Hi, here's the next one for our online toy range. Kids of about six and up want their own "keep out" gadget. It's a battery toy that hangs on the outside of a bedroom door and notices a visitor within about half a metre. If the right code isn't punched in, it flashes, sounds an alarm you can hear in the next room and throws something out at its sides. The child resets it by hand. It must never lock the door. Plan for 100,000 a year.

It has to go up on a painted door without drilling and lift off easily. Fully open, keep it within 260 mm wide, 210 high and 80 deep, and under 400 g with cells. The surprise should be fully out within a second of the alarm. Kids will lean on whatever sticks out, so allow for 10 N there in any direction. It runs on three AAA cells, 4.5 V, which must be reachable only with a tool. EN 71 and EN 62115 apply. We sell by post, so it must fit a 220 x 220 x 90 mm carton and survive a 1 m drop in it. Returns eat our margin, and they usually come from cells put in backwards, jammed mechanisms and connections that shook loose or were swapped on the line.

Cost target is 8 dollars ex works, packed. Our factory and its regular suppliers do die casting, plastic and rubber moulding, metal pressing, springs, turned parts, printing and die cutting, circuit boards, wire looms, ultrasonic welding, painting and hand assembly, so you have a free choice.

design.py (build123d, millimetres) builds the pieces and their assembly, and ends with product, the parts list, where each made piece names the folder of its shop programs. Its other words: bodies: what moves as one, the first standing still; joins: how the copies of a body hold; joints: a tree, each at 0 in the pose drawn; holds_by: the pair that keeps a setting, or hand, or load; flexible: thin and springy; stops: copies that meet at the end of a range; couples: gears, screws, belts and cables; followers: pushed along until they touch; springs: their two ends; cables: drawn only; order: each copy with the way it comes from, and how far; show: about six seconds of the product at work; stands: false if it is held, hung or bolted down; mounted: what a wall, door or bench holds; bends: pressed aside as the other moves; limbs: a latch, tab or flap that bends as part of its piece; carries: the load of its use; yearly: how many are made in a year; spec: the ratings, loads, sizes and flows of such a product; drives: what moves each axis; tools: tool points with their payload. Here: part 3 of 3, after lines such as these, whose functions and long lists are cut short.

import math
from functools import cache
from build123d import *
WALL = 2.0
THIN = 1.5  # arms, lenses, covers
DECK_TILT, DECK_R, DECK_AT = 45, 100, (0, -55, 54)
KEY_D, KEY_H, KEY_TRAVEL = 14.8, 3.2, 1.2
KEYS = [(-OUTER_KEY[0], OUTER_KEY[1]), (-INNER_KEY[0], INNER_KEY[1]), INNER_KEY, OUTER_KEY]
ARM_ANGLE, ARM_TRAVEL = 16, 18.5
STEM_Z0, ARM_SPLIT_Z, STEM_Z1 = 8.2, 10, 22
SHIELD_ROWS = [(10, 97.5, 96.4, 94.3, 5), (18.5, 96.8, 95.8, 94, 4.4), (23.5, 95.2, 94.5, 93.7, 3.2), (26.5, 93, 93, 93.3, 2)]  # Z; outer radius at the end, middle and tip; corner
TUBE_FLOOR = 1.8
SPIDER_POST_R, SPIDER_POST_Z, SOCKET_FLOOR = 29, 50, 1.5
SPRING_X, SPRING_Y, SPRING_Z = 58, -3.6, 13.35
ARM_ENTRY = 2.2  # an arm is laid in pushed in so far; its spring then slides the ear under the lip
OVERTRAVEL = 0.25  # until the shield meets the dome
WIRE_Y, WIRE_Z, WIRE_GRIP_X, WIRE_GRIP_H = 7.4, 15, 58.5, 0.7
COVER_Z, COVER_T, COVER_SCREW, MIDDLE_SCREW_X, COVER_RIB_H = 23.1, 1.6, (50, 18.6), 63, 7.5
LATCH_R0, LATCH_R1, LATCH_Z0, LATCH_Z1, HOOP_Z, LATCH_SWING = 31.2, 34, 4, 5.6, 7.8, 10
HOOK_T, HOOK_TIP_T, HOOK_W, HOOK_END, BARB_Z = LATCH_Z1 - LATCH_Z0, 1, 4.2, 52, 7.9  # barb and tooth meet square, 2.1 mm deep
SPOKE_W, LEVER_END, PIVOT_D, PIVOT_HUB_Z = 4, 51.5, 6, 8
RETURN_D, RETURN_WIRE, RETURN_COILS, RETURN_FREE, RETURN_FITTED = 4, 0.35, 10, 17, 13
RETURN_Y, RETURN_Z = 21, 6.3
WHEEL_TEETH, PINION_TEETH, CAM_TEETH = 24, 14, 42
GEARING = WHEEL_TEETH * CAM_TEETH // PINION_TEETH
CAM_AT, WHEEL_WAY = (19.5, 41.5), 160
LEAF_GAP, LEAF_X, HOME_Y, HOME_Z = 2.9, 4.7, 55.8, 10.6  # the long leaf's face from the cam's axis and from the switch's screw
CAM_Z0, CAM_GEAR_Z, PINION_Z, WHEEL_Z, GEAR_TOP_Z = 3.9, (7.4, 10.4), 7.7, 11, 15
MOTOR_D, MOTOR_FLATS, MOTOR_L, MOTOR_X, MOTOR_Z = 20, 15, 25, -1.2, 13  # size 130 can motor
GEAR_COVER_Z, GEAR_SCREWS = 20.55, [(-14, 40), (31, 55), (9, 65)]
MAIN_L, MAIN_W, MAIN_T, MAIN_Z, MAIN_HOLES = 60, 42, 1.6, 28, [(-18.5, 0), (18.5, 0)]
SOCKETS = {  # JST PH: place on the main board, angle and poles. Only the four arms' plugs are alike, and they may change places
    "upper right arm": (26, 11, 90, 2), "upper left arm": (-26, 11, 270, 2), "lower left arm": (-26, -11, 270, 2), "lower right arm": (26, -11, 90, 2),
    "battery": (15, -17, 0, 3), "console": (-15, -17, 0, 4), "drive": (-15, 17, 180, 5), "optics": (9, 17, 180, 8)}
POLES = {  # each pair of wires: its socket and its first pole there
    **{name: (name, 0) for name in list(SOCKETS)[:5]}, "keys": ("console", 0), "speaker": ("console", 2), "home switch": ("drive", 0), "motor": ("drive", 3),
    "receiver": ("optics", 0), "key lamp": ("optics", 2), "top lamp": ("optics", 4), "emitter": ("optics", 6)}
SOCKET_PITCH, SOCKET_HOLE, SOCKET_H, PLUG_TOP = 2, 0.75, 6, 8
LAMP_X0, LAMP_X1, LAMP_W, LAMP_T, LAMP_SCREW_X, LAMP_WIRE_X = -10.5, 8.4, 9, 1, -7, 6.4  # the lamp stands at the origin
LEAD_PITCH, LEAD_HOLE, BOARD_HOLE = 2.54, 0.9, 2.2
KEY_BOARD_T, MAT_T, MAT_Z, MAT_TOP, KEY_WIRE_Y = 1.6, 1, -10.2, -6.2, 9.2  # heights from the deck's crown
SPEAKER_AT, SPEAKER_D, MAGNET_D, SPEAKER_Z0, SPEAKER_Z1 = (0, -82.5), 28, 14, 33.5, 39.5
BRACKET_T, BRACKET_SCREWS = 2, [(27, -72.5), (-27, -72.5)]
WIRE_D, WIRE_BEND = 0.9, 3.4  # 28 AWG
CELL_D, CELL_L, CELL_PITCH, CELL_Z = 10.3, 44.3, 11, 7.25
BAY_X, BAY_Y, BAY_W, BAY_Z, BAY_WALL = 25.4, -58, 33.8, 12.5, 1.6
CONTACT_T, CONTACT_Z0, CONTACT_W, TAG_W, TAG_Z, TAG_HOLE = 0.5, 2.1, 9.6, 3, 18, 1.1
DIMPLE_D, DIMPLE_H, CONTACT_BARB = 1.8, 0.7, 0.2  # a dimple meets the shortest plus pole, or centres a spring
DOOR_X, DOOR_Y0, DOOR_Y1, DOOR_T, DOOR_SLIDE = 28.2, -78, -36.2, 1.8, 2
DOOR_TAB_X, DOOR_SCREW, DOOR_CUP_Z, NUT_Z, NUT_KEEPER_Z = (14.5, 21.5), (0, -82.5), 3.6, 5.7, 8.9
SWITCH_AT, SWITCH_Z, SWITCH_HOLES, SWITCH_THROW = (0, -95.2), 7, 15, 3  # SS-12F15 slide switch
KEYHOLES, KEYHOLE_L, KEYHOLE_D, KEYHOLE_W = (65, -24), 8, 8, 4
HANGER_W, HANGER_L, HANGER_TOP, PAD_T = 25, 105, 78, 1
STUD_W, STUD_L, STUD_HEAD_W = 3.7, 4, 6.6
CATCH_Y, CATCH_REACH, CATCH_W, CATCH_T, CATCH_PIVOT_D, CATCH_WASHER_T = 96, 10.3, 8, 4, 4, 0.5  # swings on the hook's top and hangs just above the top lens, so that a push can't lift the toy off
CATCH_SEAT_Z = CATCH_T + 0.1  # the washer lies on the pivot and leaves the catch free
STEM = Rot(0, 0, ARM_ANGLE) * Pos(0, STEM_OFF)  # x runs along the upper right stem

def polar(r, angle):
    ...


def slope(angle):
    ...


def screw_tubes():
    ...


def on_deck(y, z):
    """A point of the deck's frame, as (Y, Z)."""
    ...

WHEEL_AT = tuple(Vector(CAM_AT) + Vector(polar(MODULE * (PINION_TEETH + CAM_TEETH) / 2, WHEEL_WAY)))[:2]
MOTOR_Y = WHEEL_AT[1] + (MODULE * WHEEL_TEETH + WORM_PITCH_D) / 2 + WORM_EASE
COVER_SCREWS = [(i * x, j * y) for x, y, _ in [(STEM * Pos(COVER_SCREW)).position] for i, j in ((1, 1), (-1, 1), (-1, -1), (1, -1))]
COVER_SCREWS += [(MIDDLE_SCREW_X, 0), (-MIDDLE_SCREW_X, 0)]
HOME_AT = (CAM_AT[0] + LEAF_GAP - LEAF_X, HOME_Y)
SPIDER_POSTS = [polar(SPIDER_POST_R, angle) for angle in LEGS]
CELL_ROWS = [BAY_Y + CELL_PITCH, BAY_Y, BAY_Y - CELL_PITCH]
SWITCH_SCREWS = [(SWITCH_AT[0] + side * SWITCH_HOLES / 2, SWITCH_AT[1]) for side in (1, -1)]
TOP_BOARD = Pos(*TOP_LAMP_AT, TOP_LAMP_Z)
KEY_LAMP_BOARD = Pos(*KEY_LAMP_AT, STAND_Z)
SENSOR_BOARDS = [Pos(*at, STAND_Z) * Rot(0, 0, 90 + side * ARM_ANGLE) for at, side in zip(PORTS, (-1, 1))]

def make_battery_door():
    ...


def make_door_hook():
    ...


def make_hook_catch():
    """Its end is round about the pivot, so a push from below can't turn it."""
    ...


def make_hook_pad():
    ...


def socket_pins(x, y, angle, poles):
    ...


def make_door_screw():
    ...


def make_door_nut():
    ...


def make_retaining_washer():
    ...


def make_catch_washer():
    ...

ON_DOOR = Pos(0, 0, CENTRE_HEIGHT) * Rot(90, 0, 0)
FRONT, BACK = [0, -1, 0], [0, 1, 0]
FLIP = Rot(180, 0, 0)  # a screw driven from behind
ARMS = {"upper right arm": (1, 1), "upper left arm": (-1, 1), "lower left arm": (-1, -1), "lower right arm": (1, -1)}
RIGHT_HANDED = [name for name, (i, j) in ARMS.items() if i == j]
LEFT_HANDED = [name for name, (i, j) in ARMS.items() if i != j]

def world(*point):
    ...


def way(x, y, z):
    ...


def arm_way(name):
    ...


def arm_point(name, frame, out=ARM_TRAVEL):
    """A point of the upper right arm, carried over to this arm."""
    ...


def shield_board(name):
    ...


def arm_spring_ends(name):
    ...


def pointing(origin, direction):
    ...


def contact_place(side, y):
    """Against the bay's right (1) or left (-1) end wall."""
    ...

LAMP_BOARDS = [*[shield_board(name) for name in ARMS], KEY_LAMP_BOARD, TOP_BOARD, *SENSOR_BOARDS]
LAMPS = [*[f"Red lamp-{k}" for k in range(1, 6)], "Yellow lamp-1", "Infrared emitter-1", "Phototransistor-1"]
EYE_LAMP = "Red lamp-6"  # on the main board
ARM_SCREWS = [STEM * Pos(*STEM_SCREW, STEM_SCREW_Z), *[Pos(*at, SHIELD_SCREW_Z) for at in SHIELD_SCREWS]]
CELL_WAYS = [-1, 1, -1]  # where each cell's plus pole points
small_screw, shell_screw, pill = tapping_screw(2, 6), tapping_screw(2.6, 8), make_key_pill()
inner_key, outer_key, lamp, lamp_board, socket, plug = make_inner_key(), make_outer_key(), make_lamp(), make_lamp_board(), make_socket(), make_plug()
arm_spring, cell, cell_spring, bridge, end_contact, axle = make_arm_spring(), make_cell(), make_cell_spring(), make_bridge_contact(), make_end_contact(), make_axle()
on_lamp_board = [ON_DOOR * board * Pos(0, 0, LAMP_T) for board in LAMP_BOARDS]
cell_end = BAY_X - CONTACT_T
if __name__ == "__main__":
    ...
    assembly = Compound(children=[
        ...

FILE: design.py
        *[ON_DOOR * board * lamp_board for board in LAMP_BOARDS],  # Lamp board
        *[place * lamp for place in (*on_lamp_board[:5], ON_DOOR * Pos(0, 0, MAIN_Z + MAIN_T))],  # Red lamp
        on_lamp_board[5] * lamp,  # Yellow lamp-1
        on_lamp_board[6] * lamp,  # Infrared emitter-1
        on_lamp_board[7] * lamp,  # Phototransistor-1
        *[contact_place(side, BAY_Y + side * CELL_PITCH / 2) * bridge for side in (1, -1)],  # Bridge contact
        *[contact_place(side, BAY_Y - side * CELL_PITCH) * end_contact for side in (1, -1)],  # End contact
        *[pointing((-side * cell_end, y, CELL_Z), (side, 0, 0)) * cell_spring for side, y in zip(CELL_WAYS, CELL_ROWS)],  # Cell spring
        *[pointing((side * (cell_end - DIMPLE_H - CELL_L), y, CELL_Z), (side, 0, 0)) * cell for side, y in zip(CELL_WAYS, CELL_ROWS)],  # Cell
        ON_DOOR * make_battery_door(),  # Battery door-1
        ON_DOOR * Pos(*DOOR_SCREW, DOOR_CUP_Z - 1.3) * FLIP * make_door_screw(),  # Door screw-1
        ON_DOOR * Pos(*DOOR_SCREW, DOOR_CUP_Z) * make_retaining_washer(),  # Retaining washer-1
        ON_DOOR * Pos(*DOOR_SCREW, NUT_Z) * make_door_nut(),  # Door nut-1
        ON_DOOR * make_door_hook(),  # Door hook-1
        ON_DOOR * Pos(0, HANGER_TOP - HANGER_L / 2, -WALL - 0.05 - PAD_T) * make_hook_pad(),  # Hook pad-1
        ON_DOOR * make_hook_catch(),  # Hook catch-1
        ON_DOOR * Pos(0, CATCH_Y, CATCH_SEAT_Z) * make_catch_washer(),  # Catch washer-1
        ON_DOOR * Pos(0, CATCH_Y, CATCH_SEAT_Z + CATCH_WASHER_T) * small_screw,  # Catch screw-1
        *[ON_DOOR * Pos(*at, z - TUBE_FLOOR) * FLIP * shell_screw for at, z in screw_tubes()],  # Shell screw
        *[ON_DOOR * Pos(arm_point(name, place)) * FLIP * small_screw for name in ARMS for place in ARM_SCREWS],  # Arm screw
        *[ON_DOOR * Pos(*at, COVER_Z + COVER_T) * small_screw for at in COVER_SCREWS],  # Cover screw
        *[ON_DOOR * Pos(*at, GEAR_COVER_Z + THIN) * small_screw for at in GEAR_SCREWS],  # Cover screw
        *[ON_DOOR * Pos(*at, MAIN_Z + MAIN_T) * small_screw for at in MAIN_HOLES],  # Board screw
        *[ON_DOOR * Pos(*at, SPIDER_POST_Z - SOCKET_FLOOR) * FLIP * small_screw for at in SPIDER_POSTS],  # Spider screw
        *[ON_DOOR * Pos(*at, SPEAKER_Z0 - BRACKET_T) * FLIP * small_screw for at in BRACKET_SCREWS],  # Bracket screw
        *[ON_DOOR * Pos(*at, SWITCH_Z + 0.5) * small_screw for at in SWITCH_SCREWS],  # Switch screw
        ON_DOOR * Pos(*HOME_AT, HOME_Z + 1.2) * small_screw,  # Leaf screw-1
        ON_DOOR * TOP_BOARD * Pos(LAMP_SCREW_X, 0, LAMP_T) * small_screw,  # Lamp screw-1
    ])


# ======== Leads, 28 AWG
LOOP_Z = 42  # they arch over the main board

def lead(points, colour, bodies=()):
    """A wire through these corners, bent round each; bodies: (body, how many of its first points ride on it)."""
    points = [Vector(p) for p in points]
    ways = [(b - a).normalized() for a, b in zip(points, points[1:])]
    marks = [(points[0], ways[0])]
    for corner, before, after in zip(points[1:], ways, ways[1:]):
        run = WIRE_BEND * slope(before.get_angle(after) / 2) + 0.2
        marks += [(corner - before * run, before), (corner + after * run, after)]
    marks.append((points[-1], ways[-1]))
    body, count = bodies or ("case", 0)
    through = [[body if k < count else "case", world(*p), way(*d)] for k, (p, d) in enumerate(marks) if not count or k != count]
    return {"d": WIRE_D, "finish": f"{colour} plastic", "through": through}


def to_plug(pair, wire):
    socket, first = POLES[pair]
    x, y = socket_pins(*SOCKETS[socket])[first + wire]
    return [(x, y, LOOP_Z), (x, y, MAIN_Z + MAIN_T + PLUG_TOP)]


def twin(pair, ends, leave, corners, colours=("red", "black"), bodies=()):
    """Two wires from a part's terminals, side by side through the corners, to their plug."""
    beside = [side * Vector(*polar(0.5, SOCKETS[POLES[pair][0]][2]), 0 if bodies else 0.5) for side in (-1, 1)]
    return [lead([end, Vector(end) + Vector(leave), *[Vector(c) + beside[wire] for c in corners], *to_plug(pair, wire)], colours[wire], bodies) for wire, end in enumerate(ends)]


def lamp_pads(board, z):
    return [(board * Pos(LAMP_WIRE_X, side * LEAD_PITCH / 2, z)).position for side in (1, -1)]


def arm_leads(name):
    """Clamped in the stem; the stroke is taken up by the arch over the slide cover, which ends in the plug's crimps."""
    riding = [arm_point(name, STEM * Pos(x, WIRE_Y, z)) for x, z in ((76, 18), (WIRE_GRIP_X + 6, WIRE_Z), (WIRE_GRIP_X - 4, WIRE_Z))]
    rising = [arm_point(name, STEM * Pos(34.9, WIRE_Y, z), 0) for z in (WIRE_Z, LOOP_Z)]
    return twin(name, lamp_pads(shield_board(name), LAMP_T), (0, 0, 4.2), riding + rising, bodies=(name, 9))


TAG_EYE = TAG_Z - TAG_W / 2
SWITCH_TOP = SWITCH_Z + 9
# Supply: 4.5 V from three AAA cells, 0.7 A with all on. Plus runs from the end contact through the power switch to the main board's
# reverse-polarity MOSFET and 0.75 A resettable fuse; minus runs straight to the board. All leads end in JST PH plugs (2 A) on that board.
# A regulator there gives 3 V, 1 mA, for the receiver alone.
#   motor (0.25 A, 0.85 A stalled) MOSFET with flywheel diode; the controller cuts it after 1 s         drive plug
#   leaf switch                    input with pull-up; the cam closes it just before its dwell of       drive plug
#                                  110 deg, the motor is cut, and the cam coasts 35 to 100 deg
#   four shield lamps (12 mA each) one MOSFET                                                           four arm plugs
#   eye and key lamp (12 mA each)  one MOSFET                                                           on the board, optics plug
#   top lamp, emitter (15 mA)      one MOSFET each                                                      optics plug
#   four keys                      resistor ladder on one analogue input                                console plug
#   speaker (8 ohm, 0.5 W)         transistor bridge behind the voice chip, which holds 170 s of sound  console plug
# There is no stop button: the power switch cuts everything.
cables = [
    *[wire for name in ARMS for wire in arm_leads(name)],
    *twin("motor", [(MOTOR_X - MOTOR_L - 3, MOTOR_Y + side * 6, MOTOR_Z + 3.5) for side in (-1, 1)], (-4.5, 0, 0), [(-33.5, 37, 18), (-19, 28, 28), (-18, 26, LOOP_Z)]),
    *twin("home switch", [(HOME_AT[0] + x, HOME_Y + 5.5, HOME_Z + 2.3) for x in (6.7, 4.3)], (0, 6, 0), [(23, HOME_Y + 11.5, 26), (23, 36, 26), (-12, 36, 26), (-12, 26, LOOP_Z)], ("green", "green")),
    *twin("top lamp", lamp_pads(TOP_BOARD, LAMP_T), (0, 0, 3.9), [(7, 50, 32.1), (7, 30, LOOP_Z)], ("yellow", "black")),
    *twin("key lamp", lamp_pads(KEY_LAMP_BOARD, 0), (0, 0, -5), [(21, -38, 31), (21, -24, 44), (21, 2, 44), (11, 8, LOOP_Z)]),
    *twin("emitter", lamp_pads(SENSOR_BOARDS[0], 0), (0, 0, -5), [(-28, 34, 31), (-20, 34, 38), (3, 34, 38), (3, 25, LOOP_Z)], ("white", "black")),
    *twin("receiver", lamp_pads(SENSOR_BOARDS[1], 0), (0, 0, -5), [(26, 34, 31), (15, 27, LOOP_Z)], ("white", "black")),
    # Only the console has leads that leave the rear shell. They are over 200 mm long, reach while it lies beside the shell, and fold up over the battery bay
    *twin("keys", [(side * LEAD_PITCH / 2, *on_deck(KEY_WIRE_Y, MAT_Z - MAT_T - KEY_BOARD_T)) for side in (-1, 1)], (0, -2.5, -2.5),
          [*[(x, y, 27.5) for x, y in ((0, -59.8), (-32, -59.8), (-32, -67.6), (34, -67.6), (34, -52), (-17, -52), (-17, -27))], (-17, -27, LOOP_Z)], ("blue", "black")),
    *twin("speaker", [(x, SPEAKER_AT[1] + 11.5, SPEAKER_Z0 + 2.8) for x in (-3, 3)], (0, 0, -12.5),
          [*[(x, y, 23.8) for x, y in ((-32, -74), (-32, -64), (34, -64), (34, -52), (-13, -52), (-13, -27))], (-13, -27, LOOP_Z)], ("white", "white")),
    lead([(CONTACT_T - BAY_X, CELL_ROWS[0], TAG_EYE), (-14, CELL_ROWS[0], TAG_EYE), (-6, -86, 20.5), (*SWITCH_AT, 20.5), (*SWITCH_AT, SWITCH_TOP)], "red"),
    lead([(3, SWITCH_AT[1], SWITCH_TOP), (3, SWITCH_AT[1], 20.5), (13, -27, 20.5), (13, -27, LOOP_Z), *to_plug("battery", 0)], "red"),
    lead([(BAY_X - CONTACT_T, CELL_ROWS[2], TAG_EYE), (16, CELL_ROWS[2], TAG_EYE), (15, -27, 18), (15, -27, LOOP_Z), *to_plug("battery", 1)], "black"),
]


# ======== The product
def copies(name, first, last=None):
    return [f"{name}-{k}" for k in range(first, (last or first) + 1)]


def arm_copies(name):
    """Its front, back and panel."""
    hand, among = ("Right", RIGHT_HANDED) if name in RIGHT_HANDED else ("Left", LEFT_HANDED)
    return [f"{hand} {part}-{among.index(name) + 1}" for part in ("arm front", "arm back", "panel")]


def put(names, side, travel=40):
    return {"put": [names] if isinstance(names, str) else names, "from": side, "travel": travel}


def lamp_steps(k):
    return [{"group": f"lamp {k}", "steps": [{"put": [f"Lamp board-{k}"]}, put(LAMPS[k - 1], FRONT, 10)]}, put(f"@lamp {k}", FRONT)]


def arm_screws(k):
    return copies("Arm screw", 3 * k - 2, 3 * k)


def arm_steps(k, name):
    """The arm is closed with its spring inside, and stays under its lip until the slide cover is on."""
    front, back, panel = arm_copies(name)
    steps = [{"put": [back]}, put(f"Arm spring-{k}", FRONT, 15), *lamp_steps(k), put(front, FRONT), put(panel, FRONT), put(arm_screws(k), BACK, 20)]
    return [{"group": name, "steps": steps}, {"put": ["@" + name], "path": [way(*(-ARM_ENTRY * Vector(arm_way(name)))), way(0, 0, 40)]}]


def hook_limb(name):
    (i, j), root = ARMS[name], arm_point(name, STEM * Pos(LATCH_R1 + 1.2, 0, LATCH_Z1 - HOOK_T / 2), 0)
    x, y, _ = arm_way(name)
    corners = [[min(i * 33.4, i * 53), min(j * 8.5, j * 19), LATCH_Z0 - 1], [max(i * 33.4, i * 53), max(j * 8.5, j * 19), BARB_Z + 1]]
    return {"name": name + " hook", "of": "Latch ring-1", "box": corners, "at": world(*root), "axis": way(-y, x, 0), "range": [0, 9]}


def made(folder, material, finish, **more):
    return {"folder": folder, "material": material, "finish": finish, **more}


BLUE, MILKY, INSIDE = "#2b36b4 plastic", "#cfcfd3 plastic", "#e6e2d6 plastic"
KEY_COPIES = ["Outer key-1", "Inner key-1", "Inner key-2", "Outer key-2"]
KEY_WAY = way(0, *polar(1, 90 - DECK_TILT))
BEHIND_DECK = lambda depth: [[-depth * c for c in KEY_WAY], [0, 50, 0]]
MOTOR, POWER_SWITCH, LEAF_SWITCH = "130 brushed can motor 4.5 V 1.1 W 7000 rpm, with nylon worm of module 0.5", "SS-12F15 slide switch 30 V 1 A", "leaf switch, normally open, 12 V 50 mA"
LOOMS = [name for name in SOCKETS if name not in ARMS]
SOCKET_COPIES = [*copies("Socket", 1, 4), *[f"{name.title()} socket-1" for name in LOOMS]]
PLUG_COPIES = [*copies("Plug", 1, 4), *[f"{name.title()} plug-1" for name in LOOMS]]
ALL_IN = {name: -ARM_TRAVEL for name in ARMS}

product = {
    "name": "A motion-sensing door guard toy",
    "yearly": 100000,
    "pieces": {
        "Rear shell": made("rear_shell", "ABS", BLUE),
        "Dome": made("dome", "ABS", "#121110 plastic"),
        "Face ring": made("face_ring", "ABS", "#f3f3f0 plastic"),
        "Spider": made("spider", "ABS", "#fbb70c plastic"),
        "Eye lens": made("eye_lens", "PC", MILKY),
        "Top lens": made("top_lens", "PC", MILKY),
        "Console": made("console", "ABS", BLUE),
        "Label": made("label", "PET", "#1c1c1c plastic"),
        "Inner key": made("inner_key", "ABS", "#fa3a38 plastic"),
        "Outer key": made("outer_key", "ABS", "#fa3a38 plastic"),
        "Key mat": made("key_mat", "silicone", "light grey rubber"),
        "Speaker baffle": made("speaker_baffle", "ABS", BLUE),
        "Console bracket": made("console_bracket", "ABS", BLUE),
        "Right arm front": made("right_arm_front", "ABS", BLUE),
        "Left arm front": made("left_arm_front", "ABS", BLUE),
        "Right arm back": made("right_arm_back", "ABS", BLUE),
        "Left arm back": made("left_arm_back", "ABS", BLUE),
        "Right panel": made("right_panel", "PC", MILKY),
        "Left panel": made("left_panel", "PC", MILKY),
        "Arm spring": made("arm_spring", "spring steel", "steel"),
        "Latch ring": made("latch_ring", "acetal (POM)", "white plastic"),
        "Latch spring": made("latch_spring", "spring steel", "steel"),
        "Slide cover": made("slide_cover", "ABS", INSIDE),
        "Gear cover": made("gear_cover", "ABS", INSIDE),
        "Cam gear": made("cam_gear", "PA6", INSIDE),
        "Worm wheel": made("worm_wheel", "acetal (POM)", "white plastic"),
        "Main board": made("main_board", "FR4", "green plastic"),
        "Key board": made("key_board", "FR4", "green plastic"),
        "Lamp board": made("lamp_board", "FR4", "green plastic"),
        "Bridge contact": made("bridge_contact", "steel DC01", "nickel"),
        "End contact": made("end_contact", "steel DC01", "nickel"),
        "Cell spring": made("cell_spring", "spring steel", "nickel"),
        "Battery door": made("battery_door", "ABS", BLUE),
        "Door hook": made("door_hook", "ABS", "white plastic"),
        "Hook pad": made("hook_pad", "foam", "white foam"),
        "Hook catch": made("hook_catch", "ABS", "white plastic"),
        "Motor": {"bought": MOTOR, "finish": "zinc steel", "material": "steel", "grams": 16},
        "Motor shaft": {"bought": MOTOR, "finish": "steel", "material": "steel", "grams": 0.8},
        "Worm": {"bought": MOTOR, "finish": "white plastic", "material": "PA6", "grams": 0.2},
        "Key pill": {"bought": "conductive carbon pill 3 x 0.5 for keypads, 100 ohm", "finish": "black rubber", "material": "silicone", "grams": 0.005},
        "Leaf switch": {"bought": LEAF_SWITCH, "finish": "black plastic", "material": "PA6", "grams": 0.3},
        "Switch leaves": {"bought": LEAF_SWITCH, "finish": "brass", "material": "phosphor bronze", "grams": 0.1, "flexible": True},
        "Power switch": {"bought": POWER_SWITCH, "finish": "zinc steel", "material": "steel", "grams": 1.1},
        "Switch knob": {"bought": POWER_SWITCH, "finish": "black plastic", "material": "acetal (POM)", "grams": 0.2},
        "Speaker": {"bought": "mylar speaker 28 mm 8 ohm 0.5 W", "finish": "black plastic", "material": "steel", "grams": 6},
        "Red lamp": {"bought": "3 mm red LED 2 V 20 mA", "finish": "red plastic", "material": "epoxy", "grams": 0.1},
        "Yellow lamp": {"bought": "3 mm yellow LED 2 V 20 mA", "finish": "yellow plastic", "material": "epoxy", "grams": 0.1},
        "Infrared emitter": {"bought": "3 mm infrared emitter 940 nm 1.2 V 20 mA", "finish": "#1a1a2a plastic", "material": "epoxy", "grams": 0.1},
        "Phototransistor": {"bought": "3 mm phototransistor 940 nm", "finish": "black plastic", "material": "epoxy", "grams": 0.1},
        "Socket": {"bought": "JST B2B-PH-K socket 2 A", "finish": "white plastic", "material": "PA6", "grams": 0.12},
        "Plug": {"bought": "JST PHR-2 plug 2 A", "finish": "white plastic", "material": "PA6", "grams": 0.12},
        **{f"{name.title()} {half}": {"bought": f"JST {code.format(SOCKETS[name][3])} {half} 2 A", "finish": "white plastic", "material": "PA6", "grams": 0.06 * SOCKETS[name][3]}
           for name in LOOMS for half, code in (("socket", "B{}B-PH-K"), ("plug", "PHR-{}"))},
        "Cell": {"bought": "CELL AAA"},
        "Axle": {"bought": "ISO2338 2x18"},
        "Door screw": {"bought": "ISO7045 M2.5x6"},
        "Door nut": {"bought": "ISO4032 M2.5"},
        "Retaining washer": {"bought": "push-on retaining washer for M2.5", "finish": "white plastic", "material": "PA6", "grams": 0.01},
        "Catch washer": {"bought": "steel washer 2.2 x 6 x 0.5", "finish": "zinc steel", "material": "steel", "grams": 0.1},
        "Shell screw": {"bought": "TAPPING 2.6x8"},
        **{name: {"bought": "TAPPING 2x6"} for name in ("Arm screw", "Cover screw", "Board screw", "Spider screw", "Bracket screw", "Leaf screw", "Switch screw", "Lamp screw", "Catch screw")},
    },
    "bodies": {
        "case": ["Rear shell-1"],
        **{name: [*arm_copies(name), f"Lamp board-{k}", f"Red lamp-{k}", *arm_screws(k)] for k, name in enumerate(ARMS, 1)},
        "latch": ["Latch ring-1"], "cam": ["Cam gear-1"], "wheel": ["Worm wheel-1"], "rotor": ["Motor shaft-1", "Worm-1"], "knob": ["Switch knob-1"], "catch": ["Hook catch-1"],
        **{f"key {k}": [key] for k, key in enumerate(KEY_COPIES, 1)},
    },
    "joins": [
        ["Worm-1", "Motor shaft-1", "press"], *[["Key mat-1", pill_copy, "overmould"] for pill_copy in copies("Key pill", 1, 4)], ["Retaining washer-1", "Door screw-1", "press"],
        *[[copy, "Rear shell-1", "press"] for copy in (*copies("Bridge contact", 1, 2), *copies("End contact", 1, 2))],  # barbed
        ["Cell spring-1", "Bridge contact-1", "solder"], ["Cell spring-2", "Bridge contact-2", "solder"], ["Cell spring-3", "End contact-1", "solder"],
        *[[lamp_copy, f"Lamp board-{k}", "solder"] for k, lamp_copy in enumerate(LAMPS, 1)],
        *[[copy, "Main board-1", "solder"] for copy in (EYE_LAMP, *SOCKET_COPIES)], *[[*pair, "press"] for pair in zip(PLUG_COPIES, SOCKET_COPIES)],
        ["Label-1", "Console-1", "glue"], ["Hook pad-1", "Door hook-1", "glue"], ["Rear shell-1", "Door hook-1", "rests"],
    ],
    "joints": [
        *[{"name": name, "type": "slide", "on": "case", "moves": name, "at": world(*arm_point(name, STEM * Pos(47, 0, SPRING_Z))), "axis": way(*arm_way(name)), "range": [-ARM_TRAVEL - OVERTRAVEL, 0]} for name in ARMS],
        # The cam turns the ring 9.9 deg; its hooks leave the teeth at 4.8
        {"name": "latch", "type": "hinge", "on": "case", "moves": "latch", "at": world(0, 0, LATCH_Z1), "axis": BACK, "range": [0, LATCH_SWING]},
        {"name": "cam", "type": "hinge", "on": "case", "moves": "cam", "at": world(*CAM_AT, CAM_GEAR_Z[1]), "axis": FRONT},
        {"name": "wheel", "type": "hinge", "on": "case", "moves": "wheel", "at": world(*WHEEL_AT, WHEEL_Z), "axis": FRONT},
        # The motor turns on without end, always the same way; its range is one release
        {"name": "rotor", "type": "hinge", "on": "case", "moves": "rotor", "at": world(MOTOR_X, MOTOR_Y, MOTOR_Z), "axis": [1, 0, 0], "range": [0, 360 * GEARING]},
        *[{"name": f"key {k}", "type": "slide", "on": "case", "moves": f"key {k}", "at": world(at[0], *on_deck(at[1], -at[0] ** 2 / (2 * DECK_R) - 1)), "axis": [-c for c in KEY_WAY], "range": [0, KEY_TRAVEL]} for k, at in enumerate(KEYS, 1)],
        {"name": "power", "type": "slide", "on": "case", "moves": "knob", "at": world(*SWITCH_AT, SWITCH_Z), "axis": [1, 0, 0], "range": [-SWITCH_THROW, 0], "holds_by": ["Switch knob-1", "Power switch-1"]},
        {"name": "catch", "type": "hinge", "on": "case", "moves": "catch", "at": world(0, CATCH_Y, CATCH_T / 2), "axis": FRONT, "holds_by": ["Hook catch-1", "Door hook-1"]},
    ],
    "stops": [
        *[stop for name in ARMS for stop in ({"joint": name, "at": 0, "between": [arm_copies(name)[1], "Rear shell-1"]}, {"joint": name, "at": -ARM_TRAVEL - OVERTRAVEL, "between": [arm_copies(name)[0], "Dome-1"]})],
        {"joint": "latch", "at": 0, "between": ["Latch ring-1", "Rear shell-1"]},
        *[stop for k, key in enumerate(KEY_COPIES, 1) for stop in ({"joint": f"key {k}", "at": 0, "between": [key, "Console-1"]}, {"joint": f"key {k}", "at": KEY_TRAVEL, "between": [key, "Key board-1"]})],
    ],
    "couples": [
        {"follows": "wheel", "drive": "rotor", "ratio": 1 / WHEEL_TEETH, "between": ["Worm wheel-1", "Worm-1"]},
        {"follows": "cam", "drive": "wheel", "ratio": -PINION_TEETH / CAM_TEETH, "between": ["Cam gear-1", "Worm wheel-1"]},
    ],
    "limbs": [hook_limb(name) for name in ARMS],
    "followers": [
        {"joint": "latch", "between": ["Latch ring-1", "Cam gear-1"], "toward": -1},
        *[{"joint": name + " hook", "between": [name + " hook", arm_copies(name)[1]], "toward": -1} for name in ARMS],
    ],
    "bends": [["Switch leaves-1", "Cam gear-1"], *[["Key mat-1", key] for key in KEY_COPIES]],
    "springs": [
        *[{"copy": f"Arm spring-{k}", "from": ["case", world(*arm_spring_ends(name)[0])], "to": [name, world(*arm_spring_ends(name)[1])]} for k, name in enumerate(ARMS, 1)],
        {"copy": "Latch spring-1", "from": ["latch", world(SPOKE_W / 2, RETURN_Y, RETURN_Z)], "to": ["case", world(SPOKE_W / 2 + RETURN_FITTED, RETURN_Y, RETURN_Z)]},
    ],
    # 0.74 mN m at 7000 rpm; through worm and spur stage, 72 to 1 and 38%, the cam gets 20 mN m
    "drives": [{"joint": "rotor", "by": ["Motor-1", "Motor shaft-1"], "rated": 0.00074, "peak": 0.0035, "speed": 42000}],
    # The arms are driven by their springs, and carry only their own lamps
    "tools": [{"on": arm_copies(name)[0], "at": world(*arm_point(name, Pos(*polar(SHIELD_ROWS[0][2], ARM_ANGLE), ARM_SPLIT_Z))), "payload_kg": 0} for name in ARMS],
    "cables": cables,
    "order": [
        {"put": ["Rear shell-1"]},
        *[step for k, contact in enumerate(("Bridge contact-1", "Bridge contact-2", "End contact-1"), 1)
          for step in ({"group": f"contact {k}", "steps": [{"put": [contact]}, put(f"Cell spring-{k}", [CELL_WAYS[k - 1], 0, 0], 10)]}, put(f"@contact {k}", BACK, 25))],
        put("End contact-2", BACK, 25),
        put("Door nut-1", FRONT), put(["Power switch-1", "Switch knob-1"], FRONT),
        put("Latch ring-1", FRONT), put("Latch spring-1", FRONT), put(copies("Axle", 1, 2), FRONT), put("Cam gear-1", FRONT), put("Worm wheel-1", FRONT),
        put(["Leaf switch-1", "Switch leaves-1"], FRONT), put([*copies("Switch screw", 1, 2), "Leaf screw-1"], FRONT),
        put(["Motor-1", "Motor shaft-1", "Worm-1"], FRONT),
        put("Gear cover-1", FRONT), put(copies("Cover screw", 7, 9), FRONT), *lamp_steps(6), put("Lamp screw-1", FRONT),
        *[step for k, name in enumerate(ARMS, 1) for step in arm_steps(k, name)],
        put("Slide cover-1", FRONT), put(copies("Cover screw", 1, 6), FRONT), *[step for k in (5, 7, 8) for step in lamp_steps(k)],
        {"group": "controller", "steps": [{"put": ["Main board-1"]}, put([EYE_LAMP, *SOCKET_COPIES], FRONT, 10)]}, put("@controller", FRONT),
        # The console's plug goes in while the console lies beside the shell; the dome carries no leads
        put(copies("Board screw", 1, 2), FRONT), put(PLUG_COPIES, FRONT, 15),
        {"group": "dome", "steps": [
            {"put": ["Dome-1"]}, put("Face ring-1", FRONT, 25), put("Eye lens-1", FRONT, 15), put("Spider-1", FRONT, 25), put(copies("Spider screw", 1, 3), BACK, 50), put("Top lens-1", BACK)]},
        put("@dome", FRONT, 65),
        {"group": "mat", "steps": [{"put": ["Key mat-1"]}, put(copies("Key pill", 1, 4), [-c for c in KEY_WAY], 5)]},  # the pills are moulded in
        {"group": "console", "steps": [
            {"put": ["Console-1"]}, *[{"put": [key], "path": BEHIND_DECK(6.5)} for key in KEY_COPIES], {"put": ["@mat"], "path": BEHIND_DECK(5)},
            put("Key board-1", BACK, 50), put("Speaker baffle-1", BACK, 45), put("Speaker-1", BACK), put("Console bracket-1", BACK, 45), put(copies("Bracket screw", 1, 2), BACK), put("Label-1", FRONT, 15)]},
        put("@console", FRONT, 60), put(copies("Shell screw", 1, 6), BACK),
        put(copies("Cell", 1, 3), BACK, 20),
        put("Retaining washer-1", BACK, 15), {"put": ["Battery door-1"], "path": [[0, 0, -DOOR_SLIDE], [0, 15, 0]]}, put("Door screw-1", BACK, 15),
        {"group": "hook", "steps": [{"put": ["Door hook-1"]}, put("Hook pad-1", BACK, 10)]},
        {"put": ["@hook"], "path": [[0, 0, STUD_L / 2 - KEYHOLE_L], [0, 15, 0]]},
        # The factory screws the catch to the loose hook; it is swung aside while the toy is hung, so here it comes last
        put("Hook catch-1", FRONT, 15), put("Catch washer-1", FRONT, 15), put("Catch screw-1", FRONT, 15),
    ],
    "show": [
        {"move": ALL_IN, "seconds": 1.2},  # armed by hand; the arms then settle 0.5 mm back onto their hooks
        *[{"move": {f"key {k}": travel}, "seconds": 0.15} for k in (1, 3, 2, 4) for travel in (KEY_TRAVEL, 0)],  # a wrong code
        {"light": True, "seconds": 0.4},
        {"move": {"rotor": 180 * GEARING}, "seconds": 0.8, "steady": True},
        {"move": {name: 0 for name in ARMS}, "seconds": 0.4},
        {"move": {"rotor": 360 * GEARING}, "seconds": 0.8, "steady": True},
        {"light": True, "seconds": 1.2},
    ],
    "carries": [{"on": ["Rear shell-1"], "newtons": 7}],
    "stands": False,
    "mounted": ["Hook pad-1", "Door hook-1"],
    "spec": {"size": [230, 68, 204], "grams": 340, "volts": 4.5, "work": [{"drive": "rotor", "by": "motor", "out": "latch", "travel": LATCH_SWING, "newtons": 160, "rated": 0.74}]},
}
